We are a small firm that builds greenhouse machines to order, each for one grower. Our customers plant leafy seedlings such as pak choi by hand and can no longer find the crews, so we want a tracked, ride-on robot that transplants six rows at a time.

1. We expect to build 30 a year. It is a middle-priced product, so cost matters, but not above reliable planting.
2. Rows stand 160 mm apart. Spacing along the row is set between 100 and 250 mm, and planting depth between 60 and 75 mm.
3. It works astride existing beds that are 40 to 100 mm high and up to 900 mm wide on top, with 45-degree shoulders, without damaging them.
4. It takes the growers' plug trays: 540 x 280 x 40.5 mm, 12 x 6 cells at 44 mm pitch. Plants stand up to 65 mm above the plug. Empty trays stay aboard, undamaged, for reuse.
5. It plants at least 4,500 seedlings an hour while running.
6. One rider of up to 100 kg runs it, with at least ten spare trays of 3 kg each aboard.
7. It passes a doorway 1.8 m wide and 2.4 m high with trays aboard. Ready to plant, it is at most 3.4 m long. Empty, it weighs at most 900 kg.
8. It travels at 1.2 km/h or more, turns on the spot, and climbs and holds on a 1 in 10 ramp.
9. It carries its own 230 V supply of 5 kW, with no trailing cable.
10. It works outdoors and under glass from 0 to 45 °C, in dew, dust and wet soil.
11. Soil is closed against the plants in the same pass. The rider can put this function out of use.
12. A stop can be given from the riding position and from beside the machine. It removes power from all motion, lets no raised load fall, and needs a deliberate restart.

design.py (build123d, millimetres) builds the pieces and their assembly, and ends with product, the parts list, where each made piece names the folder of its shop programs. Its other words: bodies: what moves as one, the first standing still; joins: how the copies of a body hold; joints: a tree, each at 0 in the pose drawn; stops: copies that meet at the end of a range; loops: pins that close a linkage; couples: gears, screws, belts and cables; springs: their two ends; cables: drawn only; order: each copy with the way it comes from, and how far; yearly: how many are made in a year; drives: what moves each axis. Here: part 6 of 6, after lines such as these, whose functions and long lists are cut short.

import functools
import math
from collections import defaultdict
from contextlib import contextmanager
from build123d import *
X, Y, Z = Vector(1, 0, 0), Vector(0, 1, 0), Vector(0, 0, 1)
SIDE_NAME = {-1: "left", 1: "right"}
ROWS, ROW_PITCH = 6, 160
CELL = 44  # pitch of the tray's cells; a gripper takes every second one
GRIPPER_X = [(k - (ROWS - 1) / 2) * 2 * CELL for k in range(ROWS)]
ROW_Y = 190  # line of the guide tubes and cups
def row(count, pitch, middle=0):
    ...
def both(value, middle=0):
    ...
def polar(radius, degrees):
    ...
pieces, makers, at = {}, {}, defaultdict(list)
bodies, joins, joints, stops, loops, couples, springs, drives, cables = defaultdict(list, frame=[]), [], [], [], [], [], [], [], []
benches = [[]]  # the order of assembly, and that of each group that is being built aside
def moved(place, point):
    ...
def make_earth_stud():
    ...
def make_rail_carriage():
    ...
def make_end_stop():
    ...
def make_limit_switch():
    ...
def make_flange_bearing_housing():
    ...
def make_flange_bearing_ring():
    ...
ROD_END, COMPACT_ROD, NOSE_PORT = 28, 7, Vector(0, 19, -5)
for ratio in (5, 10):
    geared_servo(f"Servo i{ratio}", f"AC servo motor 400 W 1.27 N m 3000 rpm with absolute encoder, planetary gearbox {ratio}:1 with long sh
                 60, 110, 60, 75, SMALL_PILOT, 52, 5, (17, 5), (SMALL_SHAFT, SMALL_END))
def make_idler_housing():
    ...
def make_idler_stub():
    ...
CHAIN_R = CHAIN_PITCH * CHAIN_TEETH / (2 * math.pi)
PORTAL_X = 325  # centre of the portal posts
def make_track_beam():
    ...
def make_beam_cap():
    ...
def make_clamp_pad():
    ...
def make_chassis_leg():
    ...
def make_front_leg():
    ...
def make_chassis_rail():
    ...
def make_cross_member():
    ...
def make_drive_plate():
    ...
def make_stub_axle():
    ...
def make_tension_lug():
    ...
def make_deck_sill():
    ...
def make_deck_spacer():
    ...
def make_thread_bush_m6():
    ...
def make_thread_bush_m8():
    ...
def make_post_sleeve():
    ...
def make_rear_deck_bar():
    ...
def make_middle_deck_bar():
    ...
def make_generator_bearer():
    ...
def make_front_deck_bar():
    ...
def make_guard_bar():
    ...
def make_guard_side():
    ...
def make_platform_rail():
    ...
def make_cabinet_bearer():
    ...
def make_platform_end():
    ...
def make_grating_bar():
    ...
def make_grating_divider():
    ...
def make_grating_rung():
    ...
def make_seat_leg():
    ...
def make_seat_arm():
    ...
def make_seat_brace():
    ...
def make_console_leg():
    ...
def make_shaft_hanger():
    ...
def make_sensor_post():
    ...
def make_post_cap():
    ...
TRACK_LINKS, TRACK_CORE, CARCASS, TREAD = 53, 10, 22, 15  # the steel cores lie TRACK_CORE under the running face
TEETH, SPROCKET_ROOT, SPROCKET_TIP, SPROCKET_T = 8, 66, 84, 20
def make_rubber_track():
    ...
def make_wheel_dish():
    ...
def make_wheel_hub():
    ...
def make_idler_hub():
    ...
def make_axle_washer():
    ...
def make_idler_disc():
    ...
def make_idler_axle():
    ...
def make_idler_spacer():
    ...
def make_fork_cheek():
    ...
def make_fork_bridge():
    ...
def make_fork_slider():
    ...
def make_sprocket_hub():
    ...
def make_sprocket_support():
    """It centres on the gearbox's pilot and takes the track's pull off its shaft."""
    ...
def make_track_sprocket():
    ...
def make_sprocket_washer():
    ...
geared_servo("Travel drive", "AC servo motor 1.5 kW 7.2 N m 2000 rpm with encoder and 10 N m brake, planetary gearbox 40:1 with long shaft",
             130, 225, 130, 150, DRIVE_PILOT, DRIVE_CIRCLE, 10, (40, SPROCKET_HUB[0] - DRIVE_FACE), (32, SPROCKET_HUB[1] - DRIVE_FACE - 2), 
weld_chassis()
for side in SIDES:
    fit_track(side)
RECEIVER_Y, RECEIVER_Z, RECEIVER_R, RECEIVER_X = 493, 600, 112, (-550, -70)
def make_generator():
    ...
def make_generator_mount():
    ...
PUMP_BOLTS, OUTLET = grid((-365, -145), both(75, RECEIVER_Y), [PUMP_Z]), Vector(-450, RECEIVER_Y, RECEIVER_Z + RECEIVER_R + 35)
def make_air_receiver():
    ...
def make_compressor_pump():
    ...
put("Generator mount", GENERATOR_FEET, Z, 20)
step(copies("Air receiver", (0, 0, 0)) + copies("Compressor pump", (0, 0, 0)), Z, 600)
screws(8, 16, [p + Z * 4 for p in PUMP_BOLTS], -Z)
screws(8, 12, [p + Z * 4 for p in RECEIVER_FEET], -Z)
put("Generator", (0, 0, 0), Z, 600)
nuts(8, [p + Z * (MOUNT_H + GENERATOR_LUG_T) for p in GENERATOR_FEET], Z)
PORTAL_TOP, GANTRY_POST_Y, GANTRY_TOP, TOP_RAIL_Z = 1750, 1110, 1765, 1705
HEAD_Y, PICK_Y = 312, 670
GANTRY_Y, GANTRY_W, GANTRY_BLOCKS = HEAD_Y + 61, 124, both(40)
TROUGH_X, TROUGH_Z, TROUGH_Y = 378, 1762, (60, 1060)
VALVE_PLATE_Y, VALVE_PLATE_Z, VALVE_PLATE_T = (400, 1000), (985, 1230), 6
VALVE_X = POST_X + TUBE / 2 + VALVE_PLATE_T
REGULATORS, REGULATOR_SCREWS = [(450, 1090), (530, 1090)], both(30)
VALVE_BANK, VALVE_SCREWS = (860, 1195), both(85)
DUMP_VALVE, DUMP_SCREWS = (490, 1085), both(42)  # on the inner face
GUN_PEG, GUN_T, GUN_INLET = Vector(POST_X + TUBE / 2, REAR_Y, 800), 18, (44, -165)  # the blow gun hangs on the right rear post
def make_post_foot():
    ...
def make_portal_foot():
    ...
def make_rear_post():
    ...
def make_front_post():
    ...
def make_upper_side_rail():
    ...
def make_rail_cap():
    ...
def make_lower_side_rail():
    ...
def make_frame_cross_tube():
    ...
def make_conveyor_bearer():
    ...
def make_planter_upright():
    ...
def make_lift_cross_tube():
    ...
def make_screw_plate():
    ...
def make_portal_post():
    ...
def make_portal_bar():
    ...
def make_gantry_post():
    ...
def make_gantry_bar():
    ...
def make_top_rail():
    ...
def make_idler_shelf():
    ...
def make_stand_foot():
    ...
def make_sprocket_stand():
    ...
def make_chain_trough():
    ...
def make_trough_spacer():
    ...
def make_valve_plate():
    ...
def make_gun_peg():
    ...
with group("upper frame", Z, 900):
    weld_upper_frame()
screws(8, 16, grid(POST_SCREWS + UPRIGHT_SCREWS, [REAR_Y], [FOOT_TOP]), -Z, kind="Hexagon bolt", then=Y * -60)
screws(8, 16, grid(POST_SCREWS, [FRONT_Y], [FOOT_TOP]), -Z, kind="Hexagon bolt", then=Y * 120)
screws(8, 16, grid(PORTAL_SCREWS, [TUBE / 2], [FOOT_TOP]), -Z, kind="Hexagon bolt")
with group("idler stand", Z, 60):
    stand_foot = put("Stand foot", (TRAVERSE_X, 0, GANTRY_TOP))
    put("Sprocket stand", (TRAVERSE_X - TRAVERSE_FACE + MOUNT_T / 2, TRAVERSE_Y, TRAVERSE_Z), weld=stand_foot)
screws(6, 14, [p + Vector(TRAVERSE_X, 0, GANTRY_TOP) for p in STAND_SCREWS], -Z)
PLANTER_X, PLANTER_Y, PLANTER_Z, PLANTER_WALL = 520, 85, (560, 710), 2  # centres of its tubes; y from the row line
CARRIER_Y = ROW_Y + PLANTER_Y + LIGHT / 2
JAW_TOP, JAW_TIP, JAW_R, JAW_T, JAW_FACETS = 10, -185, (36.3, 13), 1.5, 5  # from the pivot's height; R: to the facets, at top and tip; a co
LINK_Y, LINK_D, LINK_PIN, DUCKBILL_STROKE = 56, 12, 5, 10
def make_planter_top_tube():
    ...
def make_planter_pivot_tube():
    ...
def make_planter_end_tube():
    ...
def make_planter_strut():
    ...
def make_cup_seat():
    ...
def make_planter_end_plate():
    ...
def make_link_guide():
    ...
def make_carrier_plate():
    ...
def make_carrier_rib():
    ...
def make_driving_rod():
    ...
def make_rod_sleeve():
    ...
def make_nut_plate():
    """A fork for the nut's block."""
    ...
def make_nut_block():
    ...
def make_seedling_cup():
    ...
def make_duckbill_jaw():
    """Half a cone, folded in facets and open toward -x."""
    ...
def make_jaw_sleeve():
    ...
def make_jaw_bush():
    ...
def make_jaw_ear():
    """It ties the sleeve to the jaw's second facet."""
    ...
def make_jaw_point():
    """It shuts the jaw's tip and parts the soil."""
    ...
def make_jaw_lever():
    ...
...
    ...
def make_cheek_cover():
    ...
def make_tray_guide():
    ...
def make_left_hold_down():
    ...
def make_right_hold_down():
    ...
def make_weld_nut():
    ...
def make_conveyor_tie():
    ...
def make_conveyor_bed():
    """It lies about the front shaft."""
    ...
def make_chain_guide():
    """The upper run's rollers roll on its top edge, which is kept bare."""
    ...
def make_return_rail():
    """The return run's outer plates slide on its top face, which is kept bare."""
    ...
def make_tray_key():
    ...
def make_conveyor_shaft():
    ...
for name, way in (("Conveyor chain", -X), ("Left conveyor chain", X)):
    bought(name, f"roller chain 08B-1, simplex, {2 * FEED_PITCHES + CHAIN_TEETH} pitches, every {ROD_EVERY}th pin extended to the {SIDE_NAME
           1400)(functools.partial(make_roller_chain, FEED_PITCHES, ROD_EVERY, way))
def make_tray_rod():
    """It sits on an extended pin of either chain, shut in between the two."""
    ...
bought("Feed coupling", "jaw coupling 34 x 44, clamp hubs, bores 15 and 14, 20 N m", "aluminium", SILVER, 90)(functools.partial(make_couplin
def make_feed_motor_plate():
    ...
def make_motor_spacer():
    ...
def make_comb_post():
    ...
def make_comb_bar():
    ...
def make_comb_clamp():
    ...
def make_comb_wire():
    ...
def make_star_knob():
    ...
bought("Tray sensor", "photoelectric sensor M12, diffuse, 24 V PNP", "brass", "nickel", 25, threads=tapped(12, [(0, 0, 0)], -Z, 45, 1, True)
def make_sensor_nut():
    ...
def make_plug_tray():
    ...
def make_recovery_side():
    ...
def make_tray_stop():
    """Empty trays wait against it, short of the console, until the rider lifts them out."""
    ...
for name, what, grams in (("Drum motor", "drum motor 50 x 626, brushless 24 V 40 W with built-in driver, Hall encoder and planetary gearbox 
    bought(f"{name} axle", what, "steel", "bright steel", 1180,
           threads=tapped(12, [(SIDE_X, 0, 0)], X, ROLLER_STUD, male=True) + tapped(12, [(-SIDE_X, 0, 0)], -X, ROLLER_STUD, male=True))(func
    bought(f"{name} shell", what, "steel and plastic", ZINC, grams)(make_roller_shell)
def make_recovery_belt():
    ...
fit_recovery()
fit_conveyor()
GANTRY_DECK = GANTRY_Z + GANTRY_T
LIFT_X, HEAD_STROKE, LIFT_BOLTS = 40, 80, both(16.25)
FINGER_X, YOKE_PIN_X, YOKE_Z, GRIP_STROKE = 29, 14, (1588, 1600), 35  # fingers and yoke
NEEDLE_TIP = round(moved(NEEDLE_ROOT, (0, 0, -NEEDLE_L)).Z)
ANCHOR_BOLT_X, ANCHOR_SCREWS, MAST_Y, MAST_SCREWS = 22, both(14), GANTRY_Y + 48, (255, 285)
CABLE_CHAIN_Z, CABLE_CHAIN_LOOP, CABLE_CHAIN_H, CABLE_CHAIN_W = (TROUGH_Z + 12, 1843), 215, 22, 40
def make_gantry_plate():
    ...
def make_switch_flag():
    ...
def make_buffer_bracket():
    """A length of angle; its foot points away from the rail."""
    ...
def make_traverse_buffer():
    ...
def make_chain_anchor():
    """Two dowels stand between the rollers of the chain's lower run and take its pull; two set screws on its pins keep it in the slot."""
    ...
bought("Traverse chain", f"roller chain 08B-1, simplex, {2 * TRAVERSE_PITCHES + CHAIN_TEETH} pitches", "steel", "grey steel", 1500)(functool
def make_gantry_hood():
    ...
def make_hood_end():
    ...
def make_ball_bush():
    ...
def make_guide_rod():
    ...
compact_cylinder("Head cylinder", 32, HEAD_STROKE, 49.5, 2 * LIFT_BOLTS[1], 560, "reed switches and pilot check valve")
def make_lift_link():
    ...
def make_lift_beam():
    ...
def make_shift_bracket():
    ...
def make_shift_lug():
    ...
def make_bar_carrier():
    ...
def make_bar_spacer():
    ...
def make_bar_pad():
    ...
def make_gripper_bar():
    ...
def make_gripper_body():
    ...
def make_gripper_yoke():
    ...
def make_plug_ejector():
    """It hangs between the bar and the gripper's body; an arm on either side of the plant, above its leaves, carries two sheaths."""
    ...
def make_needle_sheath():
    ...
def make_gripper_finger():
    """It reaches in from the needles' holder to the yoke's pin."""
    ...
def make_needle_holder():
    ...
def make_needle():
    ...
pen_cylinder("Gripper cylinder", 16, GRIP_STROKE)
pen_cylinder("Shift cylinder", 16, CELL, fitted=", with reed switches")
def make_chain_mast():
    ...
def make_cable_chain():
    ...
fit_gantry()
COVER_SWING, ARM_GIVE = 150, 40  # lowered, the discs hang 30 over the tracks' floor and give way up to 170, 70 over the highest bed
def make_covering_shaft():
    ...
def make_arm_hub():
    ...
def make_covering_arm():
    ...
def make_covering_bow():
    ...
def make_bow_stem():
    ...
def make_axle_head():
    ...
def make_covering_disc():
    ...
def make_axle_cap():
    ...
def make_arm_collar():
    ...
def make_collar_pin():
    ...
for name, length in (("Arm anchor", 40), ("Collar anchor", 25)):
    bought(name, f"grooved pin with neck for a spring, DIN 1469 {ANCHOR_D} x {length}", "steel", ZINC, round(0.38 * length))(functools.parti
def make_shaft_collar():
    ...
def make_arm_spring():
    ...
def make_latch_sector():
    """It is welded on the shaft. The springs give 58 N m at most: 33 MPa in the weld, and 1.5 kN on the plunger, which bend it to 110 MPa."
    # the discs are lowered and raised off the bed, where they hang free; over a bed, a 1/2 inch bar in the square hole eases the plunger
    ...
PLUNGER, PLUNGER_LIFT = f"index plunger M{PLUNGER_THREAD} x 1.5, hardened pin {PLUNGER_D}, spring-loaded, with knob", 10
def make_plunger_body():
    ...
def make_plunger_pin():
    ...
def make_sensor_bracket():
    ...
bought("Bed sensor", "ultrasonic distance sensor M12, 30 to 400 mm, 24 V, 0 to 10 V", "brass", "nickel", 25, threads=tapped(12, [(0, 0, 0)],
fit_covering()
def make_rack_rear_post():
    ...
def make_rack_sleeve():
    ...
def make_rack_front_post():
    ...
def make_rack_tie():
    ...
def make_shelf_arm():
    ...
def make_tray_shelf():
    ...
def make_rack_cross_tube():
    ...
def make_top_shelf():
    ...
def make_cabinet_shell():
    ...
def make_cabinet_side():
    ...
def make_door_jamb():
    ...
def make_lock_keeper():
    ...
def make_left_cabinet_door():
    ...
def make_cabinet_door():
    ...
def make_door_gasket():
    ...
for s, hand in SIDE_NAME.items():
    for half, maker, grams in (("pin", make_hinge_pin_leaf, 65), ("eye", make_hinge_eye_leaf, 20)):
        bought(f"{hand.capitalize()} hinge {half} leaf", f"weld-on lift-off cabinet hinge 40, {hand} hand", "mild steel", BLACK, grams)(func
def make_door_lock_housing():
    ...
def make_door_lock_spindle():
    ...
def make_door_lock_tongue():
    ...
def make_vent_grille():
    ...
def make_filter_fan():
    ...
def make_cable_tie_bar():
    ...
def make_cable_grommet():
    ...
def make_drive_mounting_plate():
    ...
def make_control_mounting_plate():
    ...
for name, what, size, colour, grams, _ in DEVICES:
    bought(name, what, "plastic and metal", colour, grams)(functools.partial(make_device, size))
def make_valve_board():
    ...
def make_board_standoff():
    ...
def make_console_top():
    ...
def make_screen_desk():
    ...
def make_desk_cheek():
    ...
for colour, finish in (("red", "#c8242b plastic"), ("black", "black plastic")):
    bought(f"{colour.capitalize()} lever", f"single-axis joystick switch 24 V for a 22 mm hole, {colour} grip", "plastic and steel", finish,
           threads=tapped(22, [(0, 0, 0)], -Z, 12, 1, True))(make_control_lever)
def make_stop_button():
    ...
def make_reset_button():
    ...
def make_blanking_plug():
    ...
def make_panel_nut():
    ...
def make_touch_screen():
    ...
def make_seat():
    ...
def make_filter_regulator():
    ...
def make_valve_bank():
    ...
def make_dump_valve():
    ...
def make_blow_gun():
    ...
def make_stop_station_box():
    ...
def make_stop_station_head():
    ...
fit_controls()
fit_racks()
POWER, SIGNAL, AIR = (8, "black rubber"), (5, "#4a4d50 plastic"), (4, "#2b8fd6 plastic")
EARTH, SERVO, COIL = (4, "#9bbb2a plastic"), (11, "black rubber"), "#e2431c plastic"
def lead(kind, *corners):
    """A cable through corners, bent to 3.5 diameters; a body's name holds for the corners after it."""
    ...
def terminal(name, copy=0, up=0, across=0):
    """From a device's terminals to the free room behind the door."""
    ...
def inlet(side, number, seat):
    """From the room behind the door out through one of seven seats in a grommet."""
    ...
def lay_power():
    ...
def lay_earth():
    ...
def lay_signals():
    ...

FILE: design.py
def lay_air():
    def port(valve, line):
        point = Vector(VALVE_X + 64, VALVE_BANK[0] + row(6, 24)[valve], VALVE_BANK[1] + both(12)[line])
        return [point, point + X * (22 + 8 * line)]

    def tail(cylinder, copy, stroke, out=18):
        return [moved(at[cylinder][copy], (0, 0, -56 - stroke - u)) for u in (out, 0)]

    def nose(cylinder, copy, out=16):
        return [moved(at[cylinder][copy], NOSE_PORT + Y * u) for u in (out, 0)]

    def gland(cylinder, copy, side, stroke, line, out=20):
        return [moved(at[cylinder][copy], (0, side / 2 + 12 + u, (-8, -37 - stroke)[line])) for u in (out, 0)]

    coil = [["frame", tuple(Vector(-500, 412, 790 + 4.5 * k) + Vector(polar(24, -90 * k))), (*polar(1, -90 * k - 90), 0.12)] for k in range(49)]
    cables.append({"d": 10, "finish": COIL, "through": [["frame", tuple(OUTLET), (0, 0, 1)], *coil]})
    coil = [["frame", (200 + 4.5 * k, RECEIVER_Y + polar(26, 90 * k)[0], 570 + polar(26, 90 * k)[1]), (0.11, *polar(1, 90 * k + 90))] for k in range(1, 66)]
    cables.append({"d": 8, "finish": COIL, "through": [["frame", (RECEIVER_X[1] + 30, RECEIVER_Y, RECEIVER_Z), (1, 0, 0)], *coil, ["frame", tuple(moved(at["Blow gun"][0], (0, *GUN_INLET))), (0, 0, 1)]]})
    first, second = (Vector(VALVE_X + 28, *p) for p in REGULATORS)
    dump = Vector(VALVE_X - VALVE_PLATE_T - 18, *DUMP_VALVE)
    lead((10, "#1f5fc4 plastic"), (-476, 412, 1006), (-476, 385, 1012), (-495, 412, 1050), (-460, 412, 1108), (-400, 385, 1108), (-70, 385, 1108), (-70, 490, 1070), (380, 490, 1070),
         dump + Vector(-110, 100, -15), dump + Y * 100, dump + Y * 30)
    lead((8, AIR[1]), dump - Y * 30, dump - Y * 105, first - Y * 65, first - Y * 22)
    tee, feed = (first + second) / 2, Vector(VALVE_X + 10, VALVE_BANK[0] + 92, VALVE_BANK[1] - 15)
    lead((8, AIR[1]), first + Y * 22, second - Y * 22)
    lead((8, AIR[1]), tee, tee + Z * 78, (tee.X + 5, 640, tee.Z + 78), (tee.X + 5, 760, 1145), (tee.X + 40, feed.Y + 70, 1145), feed + Y * 70, feed)
    lead((8, AIR[1]), second + Y * 22, second + Y * 55, (VALVE_X + 10, 640, VALVE_BANK[1] - 15), (VALVE_X + 10, VALVE_BANK[0] - 92, VALVE_BANK[1] - 15))
    for line in range(2):  # duckbills: a loop hangs ahead of the planter and rolls as it goes down; the left cylinder hangs on the right one
        right, left = (gland("Duckbill cylinder body", k, DUCKBILL_SIDE, DUCKBILL_STROKE, line, 16 + 6 * line) for k in range(2))
        y, z, run = CARRIER_Y + 14 + 8 * line, PLANTER_Z[1] + 20 + 6 * line, CARRIER_Y - 35
        right, left = ([(x, run, z), (x, end[0].Y, z), (x, end[0].Y, end[0].Z), *end] for x, end in ((496, right), (-496, left)))
        lead(AIR, *port(3, line), (610 + 8 * line, 600, 940), (560, y, 900), (490, y, 900), (490, y, 735), (490, y, 545), (380, y, 545), "planter lift", (380, y, 880), (380, y, 930),
             (380, run, 930), (380, run, z), *right)
        lead(AIR, "planter lift", *right[::-1], *left)
    y, z = y + 8, PLANTER_Z[1] + 14  # the lead of their reed switches hangs beside the two tubes
    right, left = ([moved(place, (DUCKBILL_SIDE / 2 + u, 6, -16)) for u in (36, 0)] for place in at["Duckbill cylinder body"])
    right, left = ([(end[0].X, run, z), (end[0].X, end[0].Y, z), *end] for end in (right, left))
    lead(SIGNAL, *terminal("Terminal row", across=-30), *inlet(1, 3, 6), (460, 1420, 570), (465, 1160, 620), (465, 1160, 844), (465, y, 844), (490, y, 790), (490, y, 735),
         (490, y, 545), (380, y, 545), "planter lift", (380, y, 880), (380, y, 936), (380, run, 936), (380, run, z), *right)
    lead(SIGNAL, "planter lift", *right[::-1], *left)
    tops = [tail("Gate cylinder body", k, GATE_STROKE, 30) for k in range(ROWS)]
    lead(AIR, *port(1, 0), (625, 600, 1000), (590, 200, 1090), (PORTAL_X + 60, 55, 1230), (PORTAL_X, 55, 1230), f"tube {ROWS}", tops[-1][0] + Z * 60, *tops[-1])
    for k in range(ROWS - 1):
        crest = tops[k][0] + Vector(ROW_PITCH / 2, -10, 45)
        lead(AIR, f"tube {k + 1}", *tops[k][::-1], crest, f"tube {k + 2}", *tops[k + 1])

    def through_chain(k, *ends):
        x, (low, high) = TROUGH_X - 13.6 + 4.4 * k, CABLE_CHAIN_Z
        rise = (535 + 5 * k, GANTRY_POST_Y - 30)
        return [(*rise, 1330), (*rise, low + 20), (x, TROUGH_Y[1] - 30, low + 20), (x, TROUGH_Y[1] - 130, low), "head traverse", (x, CABLE_CHAIN_LOOP - 15, low),
                (x, CABLE_CHAIN_LOOP - 35, low + 20), (x, CABLE_CHAIN_LOOP - 35, high - 20), (x, CABLE_CHAIN_LOOP - 15, high), (x, MAST_Y + 45 + 6 * k, high), *ends]

    for line in range(2):
        end = gland("Head cylinder body", 0, 49.5, HEAD_STROKE, line, 25)
        lead(AIR, *port(2, line), *through_chain(line, (LIFT_X + 60, MAST_Y + 45 + 6 * line, end[0].Z + 20), *end))
    for line, ends in enumerate(([tail("Gripper cylinder body", k, GRIP_STROKE, 16) for k in range(ROWS)], [nose("Gripper cylinder body", k, 9) for k in range(ROWS)])):
        x, y, end = GRIPPER_X[-1] + 30 * line, HEAD_Y - 70 - 8 * line, ends[-1][0]  # over the gantry plate's rear edge, where a loop hangs
        over = [(x, y, 1730), (x, end.Y, 1730), (x, end.Y, end.Z)] if line else [(x, y, end.Z)]
        lead(AIR, *port(0, line), *through_chain(2 + line, (x - 90, MAST_Y + 30, 1850), (x - 90, y, 1850), (x - 90, y, 1620), "head shift", (x, y, 1620), *over, *ends[-1]))
        for k in range(ROWS - 1):
            lead(AIR, "head shift", *ends[k][::-1], *ends[k + 1])
    for line, end in enumerate((tail("Shift cylinder body", 0, CELL), nose("Shift cylinder body", 0))):
        x, y = 106 + 8 * line, GANTRY_Y + 35 + 6 * line
        lead(AIR, *port(4, line), *through_chain(4 + line, (x, MAST_Y + 40, 1810), (x, GANTRY_Y, 1810), (x, GANTRY_Y, 1735), "head lift", (60, y, 1715), (-240, y, 1660 + 20 * line),
                                                 end[0] + Vector(-25 * line, 45 - 30 * line, 0), *end))
    reed = Vector(LIFT_X + 25, GANTRY_Y + 6, GANTRY_DECK + 60)
    lead(SIGNAL, *terminal("Terminal row", across=-20), *inlet(1, 3, 1), (500, 1420, 560), (559, 1215, 660), (565, 1200, 1180), *through_chain(6, (150, MAST_Y + 60, reed.Z), reed + X * 40, reed))
    shift = moved(at["Shift cylinder body"][0], (-8.4, 0, -45))
    lead((3, SIGNAL[1]), "head traverse", reed, (118, reed.Y + 5, reed.Z), (118, reed.Y + 5, 1735), "head lift", (60, GANTRY_Y + 50, 1715), (-235, GANTRY_Y + 50, 1620), (shift.X, shift.Y - 12, 1620), shift - Y * 12, shift)


lay_power()
lay_earth()
lay_signals()
lay_air()


def every(name, value):
    return {f"{name} {k + 1}": value for k in range(ROWS)}


def duckbills(value):
    return {f"{side} duckbill rod": value for side in SIDE_NAME.values()}


PLANT_STROKE = 325  # 70 deep in a bed 100 high
PLANT_STEP = math.degrees(ROW_PITCH / (SPROCKET_ROOT + TRACK_CORE))
CYCLE = [  # lower the covering discs; then pick, drop, spread, plant and move on
    ({"latch": PLUNGER_LIFT}, 0.2),
    ({"covering shaft": COVER_SWING, "tray feed": math.degrees(CELL / CHAIN_R), "tray recovery": 360}, 0.8),
    ({"latch": 0, "head traverse": PICK_Y - HEAD_Y, "spread": SPREAD_TURN, **every("gripper", GRIP_STROKE)}, 0.8),
    ({"head lift": HEAD_STROKE}, 0.35),
    (every("gripper", 0), 0.2),
    ({"head lift": 0}, 0.35),
    ({"head traverse": ROW_Y - HEAD_Y}, 0.7),
    (every("gripper", GRIP_STROKE), 0.3),
    ({"spread": 0, "head traverse": 0, "head shift": CELL}, 0.6),
    (every("gate cylinder", GATE_STROKE), 0.3),
    ({"planter lift": PLANT_STROKE, **every("gate cylinder", 0)}, 0.9),
    (duckbills(DUCKBILL_STROKE), 0.3),
    ({"planter lift": 0}, 0.9),
    ({"left track": PLANT_STEP, "right track": PLANT_STEP, **duckbills(0)}, 0.8),
]
EXTRA = {
    "show": [{"move": move, "seconds": seconds} for move, seconds in CYCLE],
    "tools": [{"on": "Gripper bar-1", "at": (0, HEAD_Y, NEEDLE_TIP), "payload_kg": 0.3}, {"on": "Cup seat-1", "at": (0, ROW_Y, PLANTER_Z[0] + JAW_TIP - 20), "payload_kg": 0.3}],
    "digs": [f"{name}-{k + 1}" for name in ("Jaw point", "Duckbill jaw") for k in range(2 * ROWS)],
    "carries": [{"on": ["Seat-1"], "newtons": 1000}, {"on": ["Tray shelf-1"], "newtons": 30}],
    "spec": {"grams": 680000, "volts": 230, "watts": 5000, "use": "vehicle, outdoor", "celsius": [0, 45]},
}

if __name__ == "__main__":
    assembly = Compound(children=[
        *[place * make_earth_stud() for place in at["Earth stud"]],  # Earth stud
        *[place * make_rail_carriage() for place in at["Rail carriage"]],  # Rail carriage
        *[place * make_end_stop() for place in at["End stop"]],  # End stop
        *[place * make_limit_switch() for place in at["Limit switch"]],  # Limit switch
        *[place * make_flange_bearing_housing() for place in at["Flange bearing housing"]],  # Flange bearing housing
        *[place * make_flange_bearing_ring() for place in at["Flange bearing ring"]],  # Flange bearing ring

        *[place * makers["Servo i5 gearbox"]() for place in at["Servo i5 gearbox"]],  # Servo i5 gearbox
        *[place * makers["Servo i5 motor"]() for place in at["Servo i5 motor"]],  # Servo i5 motor
        *[place * makers["Servo i5 output"]() for place in at["Servo i5 output"]],  # Servo i5 output
        *[place * makers["Servo i10 gearbox"]() for place in at["Servo i10 gearbox"]],  # Servo i10 gearbox
        *[place * makers["Servo i10 motor"]() for place in at["Servo i10 motor"]],  # Servo i10 motor
        *[place * makers["Servo i10 output"]() for place in at["Servo i10 output"]],  # Servo i10 output
        *[place * make_idler_housing() for place in at["Idler housing"]],  # Idler housing
        *[place * make_idler_stub() for place in at["Idler stub"]],  # Idler stub
        *[place * make_track_beam() for place in at["Track beam"]],  # Track beam
        *[place * make_beam_cap() for place in at["Beam cap"]],  # Beam cap
        *[place * make_clamp_pad() for place in at["Clamp pad"]],  # Clamp pad
        *[place * make_chassis_leg() for place in at["Chassis leg"]],  # Chassis leg
        *[place * make_front_leg() for place in at["Front leg"]],  # Front leg
        *[place * make_chassis_rail() for place in at["Chassis rail"]],  # Chassis rail
        *[place * make_cross_member() for place in at["Cross member"]],  # Cross member
        *[place * make_drive_plate() for place in at["Drive plate"]],  # Drive plate
        *[place * make_stub_axle() for place in at["Stub axle"]],  # Stub axle
        *[place * make_tension_lug() for place in at["Tension lug"]],  # Tension lug
        *[place * make_deck_sill() for place in at["Deck sill"]],  # Deck sill
        *[place * make_deck_spacer() for place in at["Deck spacer"]],  # Deck spacer
        *[place * make_thread_bush_m6() for place in at["Thread bush M6"]],  # Thread bush M6
        *[place * make_thread_bush_m8() for place in at["Thread bush M8"]],  # Thread bush M8
        *[place * make_post_sleeve() for place in at["Post sleeve"]],  # Post sleeve
        *[place * make_rear_deck_bar() for place in at["Rear deck bar"]],  # Rear deck bar
        *[place * make_middle_deck_bar() for place in at["Middle deck bar"]],  # Middle deck bar
        *[place * make_generator_bearer() for place in at["Generator bearer"]],  # Generator bearer
        *[place * make_front_deck_bar() for place in at["Front deck bar"]],  # Front deck bar
        *[place * make_guard_bar() for place in at["Guard bar"]],  # Guard bar
        *[place * make_guard_side() for place in at["Guard side"]],  # Guard side
        *[place * make_platform_rail() for place in at["Platform rail"]],  # Platform rail
        *[place * make_cabinet_bearer() for place in at["Cabinet bearer"]],  # Cabinet bearer
        *[place * make_platform_end() for place in at["Platform end"]],  # Platform end
        *[place * make_grating_bar() for place in at["Grating bar"]],  # Grating bar
        *[place * make_grating_divider() for place in at["Grating divider"]],  # Grating divider
        *[place * make_grating_rung() for place in at["Grating rung"]],  # Grating rung
        *[place * make_seat_leg() for place in at["Seat leg"]],  # Seat leg
        *[place * make_seat_arm() for place in at["Seat arm"]],  # Seat arm
        *[place * make_seat_brace() for place in at["Seat brace"]],  # Seat brace
        *[place * make_console_leg() for place in at["Console leg"]],  # Console leg
        *[place * make_shaft_hanger() for place in at["Shaft hanger"]],  # Shaft hanger
        *[place * make_sensor_post() for place in at["Sensor post"]],  # Sensor post
        *[place * make_post_cap() for place in at["Post cap"]],  # Post cap
        *[place * make_rubber_track() for place in at["Rubber track"]],  # Rubber track
        *[place * make_wheel_dish() for place in at["Wheel dish"]],  # Wheel dish
        *[place * make_wheel_hub() for place in at["Wheel hub"]],  # Wheel hub
        *[place * make_idler_hub() for place in at["Idler hub"]],  # Idler hub
        *[place * make_axle_washer() for place in at["Axle washer"]],  # Axle washer
        *[place * make_idler_disc() for place in at["Idler disc"]],  # Idler disc
        *[place * make_idler_axle() for place in at["Idler axle"]],  # Idler axle
        *[place * make_idler_spacer() for place in at["Idler spacer"]],  # Idler spacer
        *[place * make_fork_cheek() for place in at["Fork cheek"]],  # Fork cheek
        *[place * make_fork_bridge() for place in at["Fork bridge"]],  # Fork bridge
        *[place * make_fork_slider() for place in at["Fork slider"]],  # Fork slider
        *[place * make_sprocket_hub() for place in at["Sprocket hub"]],  # Sprocket hub
        *[place * make_sprocket_support() for place in at["Sprocket support"]],  # Sprocket support
        *[place * make_track_sprocket() for place in at["Track sprocket"]],  # Track sprocket
        *[place * make_sprocket_washer() for place in at["Sprocket washer"]],  # Sprocket washer
        *[place * makers["Travel drive gearbox"]() for place in at["Travel drive gearbox"]],  # Travel drive gearbox
        *[place * makers["Travel drive motor"]() for place in at["Travel drive motor"]],  # Travel drive motor
        *[place * makers["Travel drive output"]() for place in at["Travel drive output"]],  # Travel drive output
        *[place * makers["Bearing 6010 inner ring"]() for place in at["Bearing 6010 inner ring"]],  # Bearing 6010 inner ring
        *[place * makers["Bearing 6010 outer ring"]() for place in at["Bearing 6010 outer ring"]],  # Bearing 6010 outer ring
        *[place * makers["Cap screw M10x40"]() for place in at["Cap screw M10x40"]],  # Cap screw M10x40
        *[place * makers["Cap screw M12x30, thread lock"]() for place in at["Cap screw M12x30, thread lock"]],  # Cap screw M12x30, thread lock
        *[place * makers["Bearing 6005 inner ring"]() for place in at["Bearing 6005 inner ring"]],  # Bearing 6005 inner ring
        *[place * makers["Bearing 6005 outer ring"]() for place in at["Bearing 6005 outer ring"]],  # Bearing 6005 outer ring
        *[place * makers["Bearing 6006 inner ring"]() for place in at["Bearing 6006 inner ring"]],  # Bearing 6006 inner ring
        *[place * makers["Bearing 6006 outer ring"]() for place in at["Bearing 6006 outer ring"]],  # Bearing 6006 outer ring
        *[place * makers["Cap screw M8x16, thread lock"]() for place in at["Cap screw M8x16, thread lock"]],  # Cap screw M8x16, thread lock
        *[place * makers["Nut M16"]() for place in at["Nut M16"]],  # Nut M16
        *[place * makers["Hexagon bolt M16x80"]() for place in at["Hexagon bolt M16x80"]],  # Hexagon bolt M16x80
        *[place * makers["Hexagon bolt M10x25, thread lock"]() for place in at["Hexagon bolt M10x25, thread lock"]],  # Hexagon bolt M10x25, thread lock
        *[place * make_generator() for place in at["Generator"]],  # Generator
        *[place * make_generator_mount() for place in at["Generator mount"]],  # Generator mount
        *[place * make_air_receiver() for place in at["Air receiver"]],  # Air receiver
        *[place * make_compressor_pump() for place in at["Compressor pump"]],  # Compressor pump
        *[place * makers["Cap screw M8x12, thread lock"]() for place in at["Cap screw M8x12, thread lock"]],  # Cap screw M8x12, thread lock
        *[place * makers["Nut M8"]() for place in at["Nut M8"]],  # Nut M8
        *[place * make_post_foot() for place in at["Post foot"]],  # Post foot
        *[place * make_portal_foot() for place in at["Portal foot"]],  # Portal foot
        *[place * make_rear_post() for place in at["Rear post"]],  # Rear post
        *[place * make_front_post() for place in at["Front post"]],  # Front post
        *[place * make_upper_side_rail() for place in at["Upper side rail"]],  # Upper side rail
        *[place * make_rail_cap() for place in at["Rail cap"]],  # Rail cap
        *[place * make_lower_side_rail() for place in at["Lower side rail"]],  # Lower side rail
        *[place * make_frame_cross_tube() for place in at["Frame cross tube"]],  # Frame cross tube
        *[place * make_conveyor_bearer() for place in at["Conveyor bearer"]],  # Conveyor bearer
        *[place * make_planter_upright() for place in at["Planter upright"]],  # Planter upright
        *[place * make_lift_cross_tube() for place in at["Lift cross tube"]],  # Lift cross tube
        *[place * make_screw_plate() for place in at["Screw plate"]],  # Screw plate
        *[place * make_portal_post() for place in at["Portal post"]],  # Portal post
        *[place * make_portal_bar() for place in at["Portal bar"]],  # Portal bar
        *[place * make_gantry_post() for place in at["Gantry post"]],  # Gantry post
        *[place * make_gantry_bar() for place in at["Gantry bar"]],  # Gantry bar
        *[place * make_top_rail() for place in at["Top rail"]],  # Top rail
        *[place * make_idler_shelf() for place in at["Idler shelf"]],  # Idler shelf
        *[place * make_stand_foot() for place in at["Stand foot"]],  # Stand foot
        *[place * make_sprocket_stand() for place in at["Sprocket stand"]],  # Sprocket stand
        *[place * make_chain_trough() for place in at["Chain trough"]],  # Chain trough
        *[place * make_trough_spacer() for place in at["Trough spacer"]],  # Trough spacer
        *[place * make_valve_plate() for place in at["Valve plate"]],  # Valve plate
        *[place * make_gun_peg() for place in at["Gun peg"]],  # Gun peg
        *[place * makers["Hexagon bolt M8x16, thread lock"]() for place in at["Hexagon bolt M8x16, thread lock"]],  # Hexagon bolt M8x16, thread lock
        *[place * makers["Cap screw M6x14, thread lock"]() for place in at["Cap screw M6x14, thread lock"]],  # Cap screw M6x14, thread lock
        *[place * make_planter_top_tube() for place in at["Planter top tube"]],  # Planter top tube
        *[place * make_planter_pivot_tube() for place in at["Planter pivot tube"]],  # Planter pivot tube
        *[place * make_planter_end_tube() for place in at["Planter end tube"]],  # Planter end tube
        *[place * make_planter_strut() for place in at["Planter strut"]],  # Planter strut
        *[place * make_cup_seat() for place in at["Cup seat"]],  # Cup seat
        *[place * make_planter_end_plate() for place in at["Planter end plate"]],  # Planter end plate
        *[place * make_link_guide() for place in at["Link guide"]],  # Link guide
        *[place * make_carrier_plate() for place in at["Carrier plate"]],  # Carrier plate
        *[place * make_carrier_rib() for place in at["Carrier rib"]],  # Carrier rib
        *[place * make_driving_rod() for place in at["Driving rod"]],  # Driving rod
        *[place * make_rod_sleeve() for place in at["Rod sleeve"]],  # Rod sleeve
        *[place * make_nut_plate() for place in at["Nut plate"]],  # Nut plate
        *[place * make_nut_block() for place in at["Nut block"]],  # Nut block
        *[place * make_seedling_cup() for place in at["Seedling cup"]],  # Seedling cup
        *[place * make_duckbill_jaw() for place in at["Duckbill jaw"]],  # Duckbill jaw
        *[place * make_jaw_sleeve() for place in at["Jaw sleeve"]],  # Jaw sleeve
        *[place * make_jaw_bush() for place in at["Jaw bush"]],  # Jaw bush
        *[place * make_jaw_ear() for place in at["Jaw ear"]],  # Jaw ear
        *[place * make_jaw_point() for place in at["Jaw point"]],  # Jaw point
        *[place * make_jaw_lever() for place in at["Jaw lever"]],  # Jaw lever
        *[place * make_jaw_pin() for place in at["Jaw pin"]],  # Jaw pin
        *[place * make_link_rod() for place in at["Link rod"]],  # Link rod
        *[place * make_link_pusher() for place in at["Link pusher"]],  # Link pusher
        *[place * makers["Duckbill cylinder body"]() for place in at["Duckbill cylinder body"]],  # Duckbill cylinder body
        *[place * makers["Duckbill cylinder rod"]() for place in at["Duckbill cylinder rod"]],  # Duckbill cylinder rod
        *[place * make_ball_screw() for place in at["Ball screw"]],  # Ball screw
        *[place * make_ball_nut() for place in at["Ball nut"]],  # Ball nut
        *[place * make_motor_bracket() for place in at["Motor bracket"]],  # Motor bracket
        *[place * make_fixed_bearing_ring() for place in at["Fixed bearing ring"]],  # Fixed bearing ring
        *[place * make_screw_lock_nut() for place in at["Screw lock nut"]],  # Screw lock nut
        *[place * make_floating_support() for place in at["Floating support"]],  # Floating support
        *[place * make_floating_bearing_ring() for place in at["Floating bearing ring"]],  # Floating bearing ring
        *[place * makers["Lift coupling"]() for place in at["Lift coupling"]],  # Lift coupling
        *[place * make_lift_motor() for place in at["Lift motor"]],  # Lift motor
        *[place * make_lift_motor_shaft() for place in at["Lift motor shaft"]],  # Lift motor shaft
        *[place * makers["Planter rail"]() for place in at["Planter rail"]],  # Planter rail
        *[place * makers["Cap screw M4x16"]() for place in at["Cap screw M4x16"]],  # Cap screw M4x16
        *[place * makers["Cap screw M4x30"]() for place in at["Cap screw M4x30"]],  # Cap screw M4x30
        *[place * makers["Cap screw M6x16, thread lock"]() for place in at["Cap screw M6x16, thread lock"]],  # Cap screw M6x16, thread lock
        *[place * makers["Hexagon bolt M6x16, thread lock"]() for place in at["Hexagon bolt M6x16, thread lock"]],  # Hexagon bolt M6x16, thread lock
        *[place * makers["Cap screw M8x20, thread lock"]() for place in at["Cap screw M8x20, thread lock"]],  # Cap screw M8x20, thread lock
        *[place * makers["Tapping screw 4.2x16"]() for place in at["Tapping screw 4.2x16"]],  # Tapping screw 4.2x16
        *[place * makers["Set screw M6x6, thread lock"]() for place in at["Set screw M6x6, thread lock"]],  # Set screw M6x6, thread lock
        *[place * makers["Set screw M4x12"]() for place in at["Set screw M4x12"]],  # Set screw M4x12
        *[place * makers["Dowel pin 5x20"]() for place in at["Dowel pin 5x20"]],  # Dowel pin 5x20
        *[place * makers["Shoulder screw 10x20"]() for place in at["Shoulder screw 10x20"]],  # Shoulder screw 10x20
        *[place * makers["Cap screw M6x20"]() for place in at["Cap screw M6x20"]],  # Cap screw M6x20
        *[place * makers["Cap screw M8x110"]() for place in at["Cap screw M8x110"]],  # Cap screw M8x110
        *[place * make_spreader_plate() for place in at["Spreader plate"]],  # Spreader plate
        *[place * make_spreader_lid() for place in at["Spreader lid"]],  # Spreader lid
        *[place * make_spreader_end_cover() for place in at["Spreader end cover"]],  # Spreader end cover
        *[place * make_cover_standoff() for place in at["Cover standoff"]],  # Cover standoff
        *[place * make_stepped_drum() for place in at["Stepped drum"]],  # Stepped drum
        *[place * make_tube_carrier() for place in at["Tube carrier"]],  # Tube carrier
        *[place * make_rope_adjuster() for place in at["Rope adjuster"]],  # Rope adjuster
        *[place * make_outer_rope_clamp() for place in at["Outer rope clamp"]],  # Outer rope clamp
        *[place * make_middle_rope_clamp() for place in at["Middle rope clamp"]],  # Middle rope clamp
        *[place * make_inner_rope_clamp() for place in at["Inner rope clamp"]],  # Inner rope clamp
        *[place * make_guide_tube() for place in at["Guide tube"]],  # Guide tube
        *[place * make_tube_lug() for place in at["Tube lug"]],  # Tube lug
        *[place * make_mouth_collar() for place in at["Mouth collar"]],  # Mouth collar
        *[place * make_gate_bracket() for place in at["Gate bracket"]],  # Gate bracket
        *[place * make_gate_flap() for place in at["Gate flap"]],  # Gate flap
        *[place * make_gate_lever() for place in at["Gate lever"]],  # Gate lever
        *[place * make_gate_rod_end() for place in at["Gate rod end"]],  # Gate rod end
        *[place * make_nose_nut() for place in at["Nose nut"]],  # Nose nut
        *[place * makers["Gate cylinder body"]() for place in at["Gate cylinder body"]],  # Gate cylinder body
        *[place * makers["Gate cylinder rod"]() for place in at["Gate cylinder rod"]],  # Gate cylinder rod
        *[place * makers["Cap screw M8x55"]() for place in at["Cap screw M8x55"]],  # Cap screw M8x55
        *[place * makers["Spreader rail"]() for place in at["Spreader rail"]],  # Spreader rail
        *[place * makers["Cap screw M5x16"]() for place in at["Cap screw M5x16"]],  # Cap screw M5x16
        *[place * makers["Bearing 6002 inner ring"]() for place in at["Bearing 6002 inner ring"]],  # Bearing 6002 inner ring
        *[place * makers["Bearing 6002 outer ring"]() for place in at["Bearing 6002 outer ring"]],  # Bearing 6002 outer ring
        *[place * makers["Set screw M6x10, thread lock"]() for place in at["Set screw M6x10, thread lock"]],  # Set screw M6x10, thread lock
        *[place * makers["Cap screw M4x8, thread lock"]() for place in at["Cap screw M4x8, thread lock"]],  # Cap screw M4x8, thread lock
        *[place * makers["Nut M5"]() for place in at["Nut M5"]],  # Nut M5
        *[place * makers["Cap screw M3x12"]() for place in at["Cap screw M3x12"]],  # Cap screw M3x12
        *[place * makers["Button screw M4x8, thread lock"]() for place in at["Button screw M4x8, thread lock"]],  # Button screw M4x8, thread lock
        *[place * makers["Cap screw M5x10, thread lock"]() for place in at["Cap screw M5x10, thread lock"]],  # Cap screw M5x10, thread lock
        *[place * makers["Nut M4"]() for place in at["Nut M4"]],  # Nut M4
        *[place * makers["Shoulder screw 5x4"]() for place in at["Shoulder screw 5x4"]],  # Shoulder screw 5x4
        *[place * makers["Dowel pin 3x12"]() for place in at["Dowel pin 3x12"]],  # Dowel pin 3x12
        *[place * makers["Cap screw M5x14, thread lock"]() for place in at["Cap screw M5x14, thread lock"]],  # Cap screw M5x14, thread lock
        *[place * make_conveyor_side() for place in at["Conveyor side"]],  # Conveyor side
        *[place * make_left_conveyor_side() for place in at["Left conveyor side"]],  # Left conveyor side
        *[place * make_cheek_cover() for place in at["Cheek cover"]],  # Cheek cover
        *[place * make_tray_guide() for place in at["Tray guide"]],  # Tray guide
        *[place * make_left_hold_down() for place in at["Left hold-down"]],  # Left hold-down
        *[place * make_right_hold_down() for place in at["Right hold-down"]],  # Right hold-down
        *[place * make_weld_nut() for place in at["Weld nut"]],  # Weld nut
        *[place * make_conveyor_tie() for place in at["Conveyor tie"]],  # Conveyor tie
        *[place * make_conveyor_bed() for place in at["Conveyor bed"]],  # Conveyor bed
        *[place * make_chain_guide() for place in at["Chain guide"]],  # Chain guide
        *[place * make_return_rail() for place in at["Return rail"]],  # Return rail
        *[place * make_tray_key() for place in at["Tray key"]],  # Tray key
        *[place * make_conveyor_shaft() for place in at["Conveyor shaft"]],  # Conveyor shaft
        *[place * makers["Conveyor chain"]() for place in at["Conveyor chain"]],  # Conveyor chain
        *[place * makers["Left conveyor chain"]() for place in at["Left conveyor chain"]],  # Left conveyor chain
        *[place * make_tray_rod() for place in at["Tray rod"]],  # Tray rod
        *[place * makers["Feed coupling"]() for place in at["Feed coupling"]],  # Feed coupling
        *[place * make_feed_motor_plate() for place in at["Feed motor plate"]],  # Feed motor plate
        *[place * make_motor_spacer() for place in at["Motor spacer"]],  # Motor spacer
        *[place * make_comb_post() for place in at["Comb post"]],  # Comb post
        *[place * make_comb_bar() for place in at["Comb bar"]],  # Comb bar
        *[place * make_comb_clamp() for place in at["Comb clamp"]],  # Comb clamp
        *[place * make_comb_wire() for place in at["Comb wire"]],  # Comb wire
        *[place * make_star_knob() for place in at["Star knob"]],  # Star knob
        *[place * makers["Tray sensor"]() for place in at["Tray sensor"]],  # Tray sensor
        *[place * make_sensor_nut() for place in at["Sensor nut"]],  # Sensor nut
        *[place * make_plug_tray() for place in at["Plug tray"]],  # Plug tray
        *[place * make_recovery_side() for place in at["Recovery side"]],  # Recovery side
        *[place * make_tray_stop() for place in at["Tray stop"]],  # Tray stop
        *[place * makers["Drum motor axle"]() for place in at["Drum motor axle"]],  # Drum motor axle
        *[place * makers["Drum motor shell"]() for place in at["Drum motor shell"]],  # Drum motor shell
        *[place * makers["Return roller axle"]() for place in at["Return roller axle"]],  # Return roller axle
        *[place * makers["Return roller shell"]() for place in at["Return roller shell"]],  # Return roller shell
        *[place * make_recovery_belt() for place in at["Recovery belt"]],  # Recovery belt
        *[place * makers["Nut M12"]() for place in at["Nut M12"]],  # Nut M12
        *[place * makers["Hexagon bolt M6x12, thread lock"]() for place in at["Hexagon bolt M6x12, thread lock"]],  # Hexagon bolt M6x12, thread lock
        *[place * makers["Button screw M4x12"]() for place in at["Button screw M4x12"]],  # Button screw M4x12
        *[place * makers["Chain sprocket 15"]() for place in at["Chain sprocket 15"]],  # Chain sprocket 15
        *[place * makers["Set screw M4x4, thread lock"]() for place in at["Set screw M4x4, thread lock"]],  # Set screw M4x4, thread lock
        *[place * makers["Nut M6"]() for place in at["Nut M6"]],  # Nut M6
        *[place * makers["Cap screw M6x12, thread lock"]() for place in at["Cap screw M6x12, thread lock"]],  # Cap screw M6x12, thread lock
        *[place * makers["Cap screw M6x110"]() for place in at["Cap screw M6x110"]],  # Cap screw M6x110
        *[place * makers["Tapping screw 4.2x13"]() for place in at["Tapping screw 4.2x13"]],  # Tapping screw 4.2x13
        *[place * makers["Cap screw M6x35"]() for place in at["Cap screw M6x35"]],  # Cap screw M6x35
        *[place * makers["Set screw M4x8, thread lock"]() for place in at["Set screw M4x8, thread lock"]],  # Set screw M4x8, thread lock
        *[place * makers["Cap screw M5x20"]() for place in at["Cap screw M5x20"]],  # Cap screw M5x20
        *[place * make_gantry_plate() for place in at["Gantry plate"]],  # Gantry plate
        *[place * make_switch_flag() for place in at["Switch flag"]],  # Switch flag
        *[place * make_buffer_bracket() for place in at["Buffer bracket"]],  # Buffer bracket
        *[place * make_traverse_buffer() for place in at["Traverse buffer"]],  # Traverse buffer
        *[place * make_chain_anchor() for place in at["Chain anchor"]],  # Chain anchor
        *[place * makers["Traverse chain"]() for place in at["Traverse chain"]],  # Traverse chain
        *[place * make_gantry_hood() for place in at["Gantry hood"]],  # Gantry hood
        *[place * make_hood_end() for place in at["Hood end"]],  # Hood end
        *[place * make_ball_bush() for place in at["Ball bush"]],  # Ball bush
        *[place * make_guide_rod() for place in at["Guide rod"]],  # Guide rod
        *[place * makers["Head cylinder body"]() for place in at["Head cylinder body"]],  # Head cylinder body
        *[place * makers["Head cylinder rod"]() for place in at["Head cylinder rod"]],  # Head cylinder rod
        *[place * make_lift_link() for place in at["Lift link"]],  # Lift link
        *[place * make_lift_beam() for place in at["Lift beam"]],  # Lift beam
        *[place * make_shift_bracket() for place in at["Shift bracket"]],  # Shift bracket
        *[place * make_shift_lug() for place in at["Shift lug"]],  # Shift lug
        *[place * make_bar_carrier() for place in at["Bar carrier"]],  # Bar carrier
        *[place * make_bar_spacer() for place in at["Bar spacer"]],  # Bar spacer
        *[place * make_bar_pad() for place in at["Bar pad"]],  # Bar pad
        *[place * make_gripper_bar() for place in at["Gripper bar"]],  # Gripper bar
        *[place * make_gripper_body() for place in at["Gripper body"]],  # Gripper body
        *[place * make_gripper_yoke() for place in at["Gripper yoke"]],  # Gripper yoke
        *[place * make_plug_ejector() for place in at["Plug ejector"]],  # Plug ejector
        *[place * make_needle_sheath() for place in at["Needle sheath"]],  # Needle sheath
        *[place * make_gripper_finger() for place in at["Gripper finger"]],  # Gripper finger
        *[place * make_needle_holder() for place in at["Needle holder"]],  # Needle holder
        *[place * make_needle() for place in at["Needle"]],  # Needle
        *[place * makers["Gripper cylinder body"]() for place in at["Gripper cylinder body"]],  # Gripper cylinder body
        *[place * makers["Gripper cylinder rod"]() for place in at["Gripper cylinder rod"]],  # Gripper cylinder rod
        *[place * makers["Shift cylinder body"]() for place in at["Shift cylinder body"]],  # Shift cylinder body
        *[place * makers["Shift cylinder rod"]() for place in at["Shift cylinder rod"]],  # Shift cylinder rod
        *[place * make_chain_mast() for place in at["Chain mast"]],  # Chain mast
        *[place * make_cable_chain() for place in at["Cable chain"]],  # Cable chain
        *[place * makers["Gantry rail"]() for place in at["Gantry rail"]],  # Gantry rail
        *[place * makers["Button screw M4x10, thread lock"]() for place in at["Button screw M4x10, thread lock"]],  # Button screw M4x10, thread lock
        *[place * makers["Dowel pin 4x16"]() for place in at["Dowel pin 4x16"]],  # Dowel pin 4x16
        *[place * makers["Cap screw M8x50"]() for place in at["Cap screw M8x50"]],  # Cap screw M8x50
        *[place * makers["Shift rail"]() for place in at["Shift rail"]],  # Shift rail
        *[place * makers["Cap screw M4x20"]() for place in at["Cap screw M4x20"]],  # Cap screw M4x20
        *[place * makers["Set screw M3x4, thread lock"]() for place in at["Set screw M3x4, thread lock"]],  # Set screw M3x4, thread lock
        *[place * makers["Chain sprocket 14"]() for place in at["Chain sprocket 14"]],  # Chain sprocket 14
        *[place * makers["Set screw M5x8, thread lock"]() for place in at["Set screw M5x8, thread lock"]],  # Set screw M5x8, thread lock
        *[place * makers["Button screw M5x10, thread lock"]() for place in at["Button screw M5x10, thread lock"]],  # Button screw M5x10, thread lock
        *[place * make_covering_shaft() for place in at["Covering shaft"]],  # Covering shaft
        *[place * make_arm_hub() for place in at["Arm hub"]],  # Arm hub
        *[place * make_covering_arm() for place in at["Covering arm"]],  # Covering arm
        *[place * make_covering_bow() for place in at["Covering bow"]],  # Covering bow
        *[place * make_bow_stem() for place in at["Bow stem"]],  # Bow stem
        *[place * make_axle_head() for place in at["Axle head"]],  # Axle head
        *[place * make_covering_disc() for place in at["Covering disc"]],  # Covering disc
        *[place * make_axle_cap() for place in at["Axle cap"]],  # Axle cap
        *[place * make_arm_collar() for place in at["Arm collar"]],  # Arm collar
        *[place * make_collar_pin() for place in at["Collar pin"]],  # Collar pin
        *[place * makers["Arm anchor"]() for place in at["Arm anchor"]],  # Arm anchor
        *[place * makers["Collar anchor"]() for place in at["Collar anchor"]],  # Collar anchor
        *[place * make_shaft_collar() for place in at["Shaft collar"]],  # Shaft collar
        *[place * make_arm_spring() for place in at["Arm spring"]],  # Arm spring
        *[place * make_latch_sector() for place in at["Latch sector"]],  # Latch sector
        *[place * make_plunger_body() for place in at["Plunger body"]],  # Plunger body
        *[place * make_plunger_pin() for place in at["Plunger pin"]],  # Plunger pin
        *[place * make_sensor_bracket() for place in at["Sensor bracket"]],  # Sensor bracket
        *[place * makers["Bed sensor"]() for place in at["Bed sensor"]],  # Bed sensor
        *[place * makers["Hexagon bolt M8x30"]() for place in at["Hexagon bolt M8x30"]],  # Hexagon bolt M8x30
        *[place * makers["Dowel pin 6x28"]() for place in at["Dowel pin 6x28"]],  # Dowel pin 6x28
        *[place * make_rack_rear_post() for place in at["Rack rear post"]],  # Rack rear post
        *[place * make_rack_sleeve() for place in at["Rack sleeve"]],  # Rack sleeve
        *[place * make_rack_front_post() for place in at["Rack front post"]],  # Rack front post
        *[place * make_rack_tie() for place in at["Rack tie"]],  # Rack tie
        *[place * make_shelf_arm() for place in at["Shelf arm"]],  # Shelf arm
        *[place * make_tray_shelf() for place in at["Tray shelf"]],  # Tray shelf
        *[place * make_rack_cross_tube() for place in at["Rack cross tube"]],  # Rack cross tube
        *[place * make_top_shelf() for place in at["Top shelf"]],  # Top shelf
        *[place * make_cabinet_shell() for place in at["Cabinet shell"]],  # Cabinet shell
        *[place * make_cabinet_side() for place in at["Cabinet side"]],  # Cabinet side
        *[place * make_door_jamb() for place in at["Door jamb"]],  # Door jamb
        *[place * make_lock_keeper() for place in at["Lock keeper"]],  # Lock keeper
        *[place * make_left_cabinet_door() for place in at["Left cabinet door"]],  # Left cabinet door
        *[place * make_cabinet_door() for place in at["Cabinet door"]],  # Cabinet door
        *[place * make_door_gasket() for place in at["Door gasket"]],  # Door gasket
        *[place * makers["Left hinge pin leaf"]() for place in at["Left hinge pin leaf"]],  # Left hinge pin leaf
        *[place * makers["Left hinge eye leaf"]() for place in at["Left hinge eye leaf"]],  # Left hinge eye leaf
        *[place * makers["Right hinge pin leaf"]() for place in at["Right hinge pin leaf"]],  # Right hinge pin leaf
        *[place * makers["Right hinge eye leaf"]() for place in at["Right hinge eye leaf"]],  # Right hinge eye leaf
        *[place * make_door_lock_housing() for place in at["Door lock housing"]],  # Door lock housing
        *[place * make_door_lock_spindle() for place in at["Door lock spindle"]],  # Door lock spindle
        *[place * make_door_lock_tongue() for place in at["Door lock tongue"]],  # Door lock tongue
        *[place * make_vent_grille() for place in at["Vent grille"]],  # Vent grille
        *[place * make_filter_fan() for place in at["Filter fan"]],  # Filter fan
        *[place * make_cable_tie_bar() for place in at["Cable tie bar"]],  # Cable tie bar
        *[place * make_cable_grommet() for place in at["Cable grommet"]],  # Cable grommet
        *[place * make_drive_mounting_plate() for place in at["Drive mounting plate"]],  # Drive mounting plate
        *[place * make_control_mounting_plate() for place in at["Control mounting plate"]],  # Control mounting plate
        *[place * makers["Travel servo drive"]() for place in at["Travel servo drive"]],  # Travel servo drive
        *[place * makers["Lift servo drive"]() for place in at["Lift servo drive"]],  # Lift servo drive
        *[place * makers["Small servo drive"]() for place in at["Small servo drive"]],  # Small servo drive
        *[place * makers["Main breaker"]() for place in at["Main breaker"]],  # Main breaker
        *[place * makers["Branch breakers"]() for place in at["Branch breakers"]],  # Branch breakers
        *[place * makers["Drive contactor"]() for place in at["Drive contactor"]],  # Drive contactor
        *[place * makers["Controller"]() for place in at["Controller"]],  # Controller
        *[place * makers["Extension module"]() for place in at["Extension module"]],  # Extension module
        *[place * makers["Safety relay"]() for place in at["Safety relay"]],  # Safety relay
        *[place * makers["Power supply"]() for place in at["Power supply"]],  # Power supply
        *[place * makers["Terminal row"]() for place in at["Terminal row"]],  # Terminal row
        *[place * make_valve_board() for place in at["Valve board"]],  # Valve board
        *[place * make_board_standoff() for place in at["Board standoff"]],  # Board standoff
        *[place * make_console_top() for place in at["Console top"]],  # Console top
        *[place * make_screen_desk() for place in at["Screen desk"]],  # Screen desk
        *[place * make_desk_cheek() for place in at["Desk cheek"]],  # Desk cheek
        *[place * makers["Red lever"]() for place in at["Red lever"]],  # Red lever
        *[place * makers["Black lever"]() for place in at["Black lever"]],  # Black lever
        *[place * make_stop_button() for place in at["Stop button"]],  # Stop button
        *[place * make_reset_button() for place in at["Reset button"]],  # Reset button
        *[place * make_blanking_plug() for place in at["Blanking plug"]],  # Blanking plug
        *[place * make_panel_nut() for place in at["Panel nut"]],  # Panel nut
        *[place * make_touch_screen() for place in at["Touch screen"]],  # Touch screen
        *[place * make_seat() for place in at["Seat"]],  # Seat
        *[place * make_filter_regulator() for place in at["Filter regulator"]],  # Filter regulator
        *[place * make_valve_bank() for place in at["Valve bank"]],  # Valve bank
        *[place * make_dump_valve() for place in at["Dump valve"]],  # Dump valve
        *[place * make_blow_gun() for place in at["Blow gun"]],  # Blow gun
        *[place * make_stop_station_box() for place in at["Stop station box"]],  # Stop station box
        *[place * make_stop_station_head() for place in at["Stop station head"]],  # Stop station head
        *[place * makers["Hexagon bolt M8x12, thread lock"]() for place in at["Hexagon bolt M8x12, thread lock"]],  # Hexagon bolt M8x12, thread lock
        *[place * makers["Button screw M5x8, thread lock"]() for place in at["Button screw M5x8, thread lock"]],  # Button screw M5x8, thread lock
        *[place * makers["Cap screw M3x6, thread lock"]() for place in at["Cap screw M3x6, thread lock"]],  # Cap screw M3x6, thread lock
        *[place * makers["Cap screw M5x8, thread lock"]() for place in at["Cap screw M5x8, thread lock"]],  # Cap screw M5x8, thread lock
        *[place * makers["Cap screw M5x25"]() for place in at["Cap screw M5x25"]],  # Cap screw M5x25
        *[place * makers["Hexagon bolt M8x80"]() for place in at["Hexagon bolt M8x80"]],  # Hexagon bolt M8x80
    ])

product = {
    "name": "Tracked six-row seedling transplanting robot",
    "yearly": 30,
    "pieces": {name: piece for name, piece in pieces.items() if at[name]},
    "bodies": bodies, "joins": joins, "joints": joints, "stops": stops, "loops": loops, "couples": couples, "springs": springs,
    "drives": drives, "cables": cables, "order": benches[0],
    **EXTRA,
}
